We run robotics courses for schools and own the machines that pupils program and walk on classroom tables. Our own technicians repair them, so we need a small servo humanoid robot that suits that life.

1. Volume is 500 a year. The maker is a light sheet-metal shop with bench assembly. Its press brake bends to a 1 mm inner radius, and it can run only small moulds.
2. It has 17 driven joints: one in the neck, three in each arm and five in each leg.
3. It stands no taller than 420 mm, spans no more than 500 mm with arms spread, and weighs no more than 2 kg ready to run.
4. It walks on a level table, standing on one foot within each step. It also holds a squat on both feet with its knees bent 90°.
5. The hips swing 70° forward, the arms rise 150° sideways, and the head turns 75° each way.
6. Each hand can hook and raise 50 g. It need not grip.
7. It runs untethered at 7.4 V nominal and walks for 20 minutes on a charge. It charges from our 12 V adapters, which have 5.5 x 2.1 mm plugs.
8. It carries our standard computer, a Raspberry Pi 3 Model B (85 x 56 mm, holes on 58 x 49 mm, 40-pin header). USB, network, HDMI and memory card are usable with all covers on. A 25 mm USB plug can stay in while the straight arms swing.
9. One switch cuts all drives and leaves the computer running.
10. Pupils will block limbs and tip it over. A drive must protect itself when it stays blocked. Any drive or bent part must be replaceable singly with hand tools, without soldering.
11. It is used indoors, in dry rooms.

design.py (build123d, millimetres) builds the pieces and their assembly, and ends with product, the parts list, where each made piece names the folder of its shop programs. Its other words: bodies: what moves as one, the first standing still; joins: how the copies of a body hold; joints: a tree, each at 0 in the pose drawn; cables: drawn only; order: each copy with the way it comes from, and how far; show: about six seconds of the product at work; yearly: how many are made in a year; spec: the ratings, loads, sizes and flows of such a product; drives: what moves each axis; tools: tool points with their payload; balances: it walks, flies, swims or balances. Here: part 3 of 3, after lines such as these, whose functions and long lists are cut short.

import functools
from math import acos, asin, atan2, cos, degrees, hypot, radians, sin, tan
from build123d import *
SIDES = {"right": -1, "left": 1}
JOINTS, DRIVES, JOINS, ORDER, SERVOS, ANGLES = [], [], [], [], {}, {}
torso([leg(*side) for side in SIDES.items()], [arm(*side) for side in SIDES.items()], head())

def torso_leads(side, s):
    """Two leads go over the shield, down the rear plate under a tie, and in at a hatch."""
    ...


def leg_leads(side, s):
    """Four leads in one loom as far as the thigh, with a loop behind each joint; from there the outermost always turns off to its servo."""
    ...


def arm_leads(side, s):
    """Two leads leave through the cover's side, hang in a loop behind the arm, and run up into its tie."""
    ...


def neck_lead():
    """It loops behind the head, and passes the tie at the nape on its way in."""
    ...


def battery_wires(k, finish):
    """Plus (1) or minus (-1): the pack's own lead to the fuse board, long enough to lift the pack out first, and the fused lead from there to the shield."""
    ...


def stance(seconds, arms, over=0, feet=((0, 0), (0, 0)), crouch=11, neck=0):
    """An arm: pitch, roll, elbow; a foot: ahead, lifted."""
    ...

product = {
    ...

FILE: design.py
    # Pack, 7.4 V (6 to 8.4), 30 A, with its own protection: its XT60 lead plugs into the fuse board, whose blade fuse of 20 A guards all that follows.
    #   From there two silicone wires of 1.5 mm2 run through a grommet, tied to the rear plate, and by a second XT60 to the shield. Pack and path have about 0.043 ohm.
    #   They hold all drives at their rated torque and the computer (17.5 A). Walking takes about 4 A. All 17 drives starting together take, for 0.3 s,
    #   37 A from a full pack, 33 A at 7.4 V, where the rail sags to 6.0 V, and 29 A at 6.6 V, where it sags to 5.3 V and they start the slower for it.
    # Servo rail, 7.4 V, behind a MOSFET: every servo has its own socket, resettable fuse (holds 1.5 A, trips from 3 A) and lead, with plugs and wires of 3 A.
    #   The MOSFET conducts only while the main switch is at all on and the computer holds a pin high: it drops the rail when it halts, and while the pack charges.
    #   A servo holds its own driver and potentiometer. It idles at 0.1 A, takes 0.9 A at its rated torque and 2.4 A stalled, and lets go when it stays blocked or runs hot.
    #   Hip roll and shoulder pitch: through the hatches. Hip pitch, knee and ankle: down the leg's back. Shoulder roll and elbow: behind the arm. Neck: in at the nape.
    # Main switch, three places: all on; every drive cut, with the computer running and told so, so that it can shut down; all off.
    # 5 V, 2.5 A from a rail of 4 V up: ahead of the MOSFET the shield steps up to 9.4 V and down again, and feeds the computer through the 40-pin header.
    #   3.3 V, 20 mA: the bus buffer, and the converter by which the computer reads the pack's voltage. It sits the robot down and halts at 6.6 V.
    #   After 2 s under 6.0 V a detector shuts the 5 V off, and with it the drives, until the pack is back at 6.9 V; it then gives 0.1 mA.
    # Charging, 8.4 V and 1 A: the shield's charger, from an adapter of 12 V (10 to 20) at the barrel socket, behind a fuse of 2 A, a blocking diode and a damping capacitor.
    #   It tells the computer, and lights a red lamp; a green one shows the servo rail. Both shine through the back cover.
    "cables": [*[cable for side in SIDES.items() for cable in leg_leads(*side) + arm_leads(*side) + torso_leads(*side)], neck_lead(), *battery_wires(1, "red plastic"), *battery_wires(-1, "black plastic")],
    "show": [
        stance(0.9, ((0, 15, 0), (0, 60, 0)), 1),
        stance(0.45, ((-10, 15, 0), (15, 60, -20)), 1, ((15, 15), (-5, 0))),
        stance(0.45, ((-20, 15, 0), (25, 60, 0)), 1, ((15, 0), (-15, 0))),
        stance(1.0, ((-20, 60, 0), (25, 15, 0)), -1, ((15, 0), (-15, 0))),
        stance(0.45, ((0, 60, -20), (0, 15, 0)), -1, ((5, 0), (-5, 15))),
        stance(0.45, ((15, 60, 0), (-10, 15, 0)), -1),
        stance(0.9, ((0, 90, 0), (0, 90, 0)), crouch=33),
        stance(0.8, ((0, 130, 45), (90, 10, -60)), crouch=1, neck=-55),
        stance(0.6, ((0, 130, -25), (90, 10, -10)), crouch=1, neck=40),
        {"move": dict.fromkeys(ANGLES, 0), "seconds": 0.9},
    ],
    "spec": {"grams": 1680, "volts": 7.4},
}
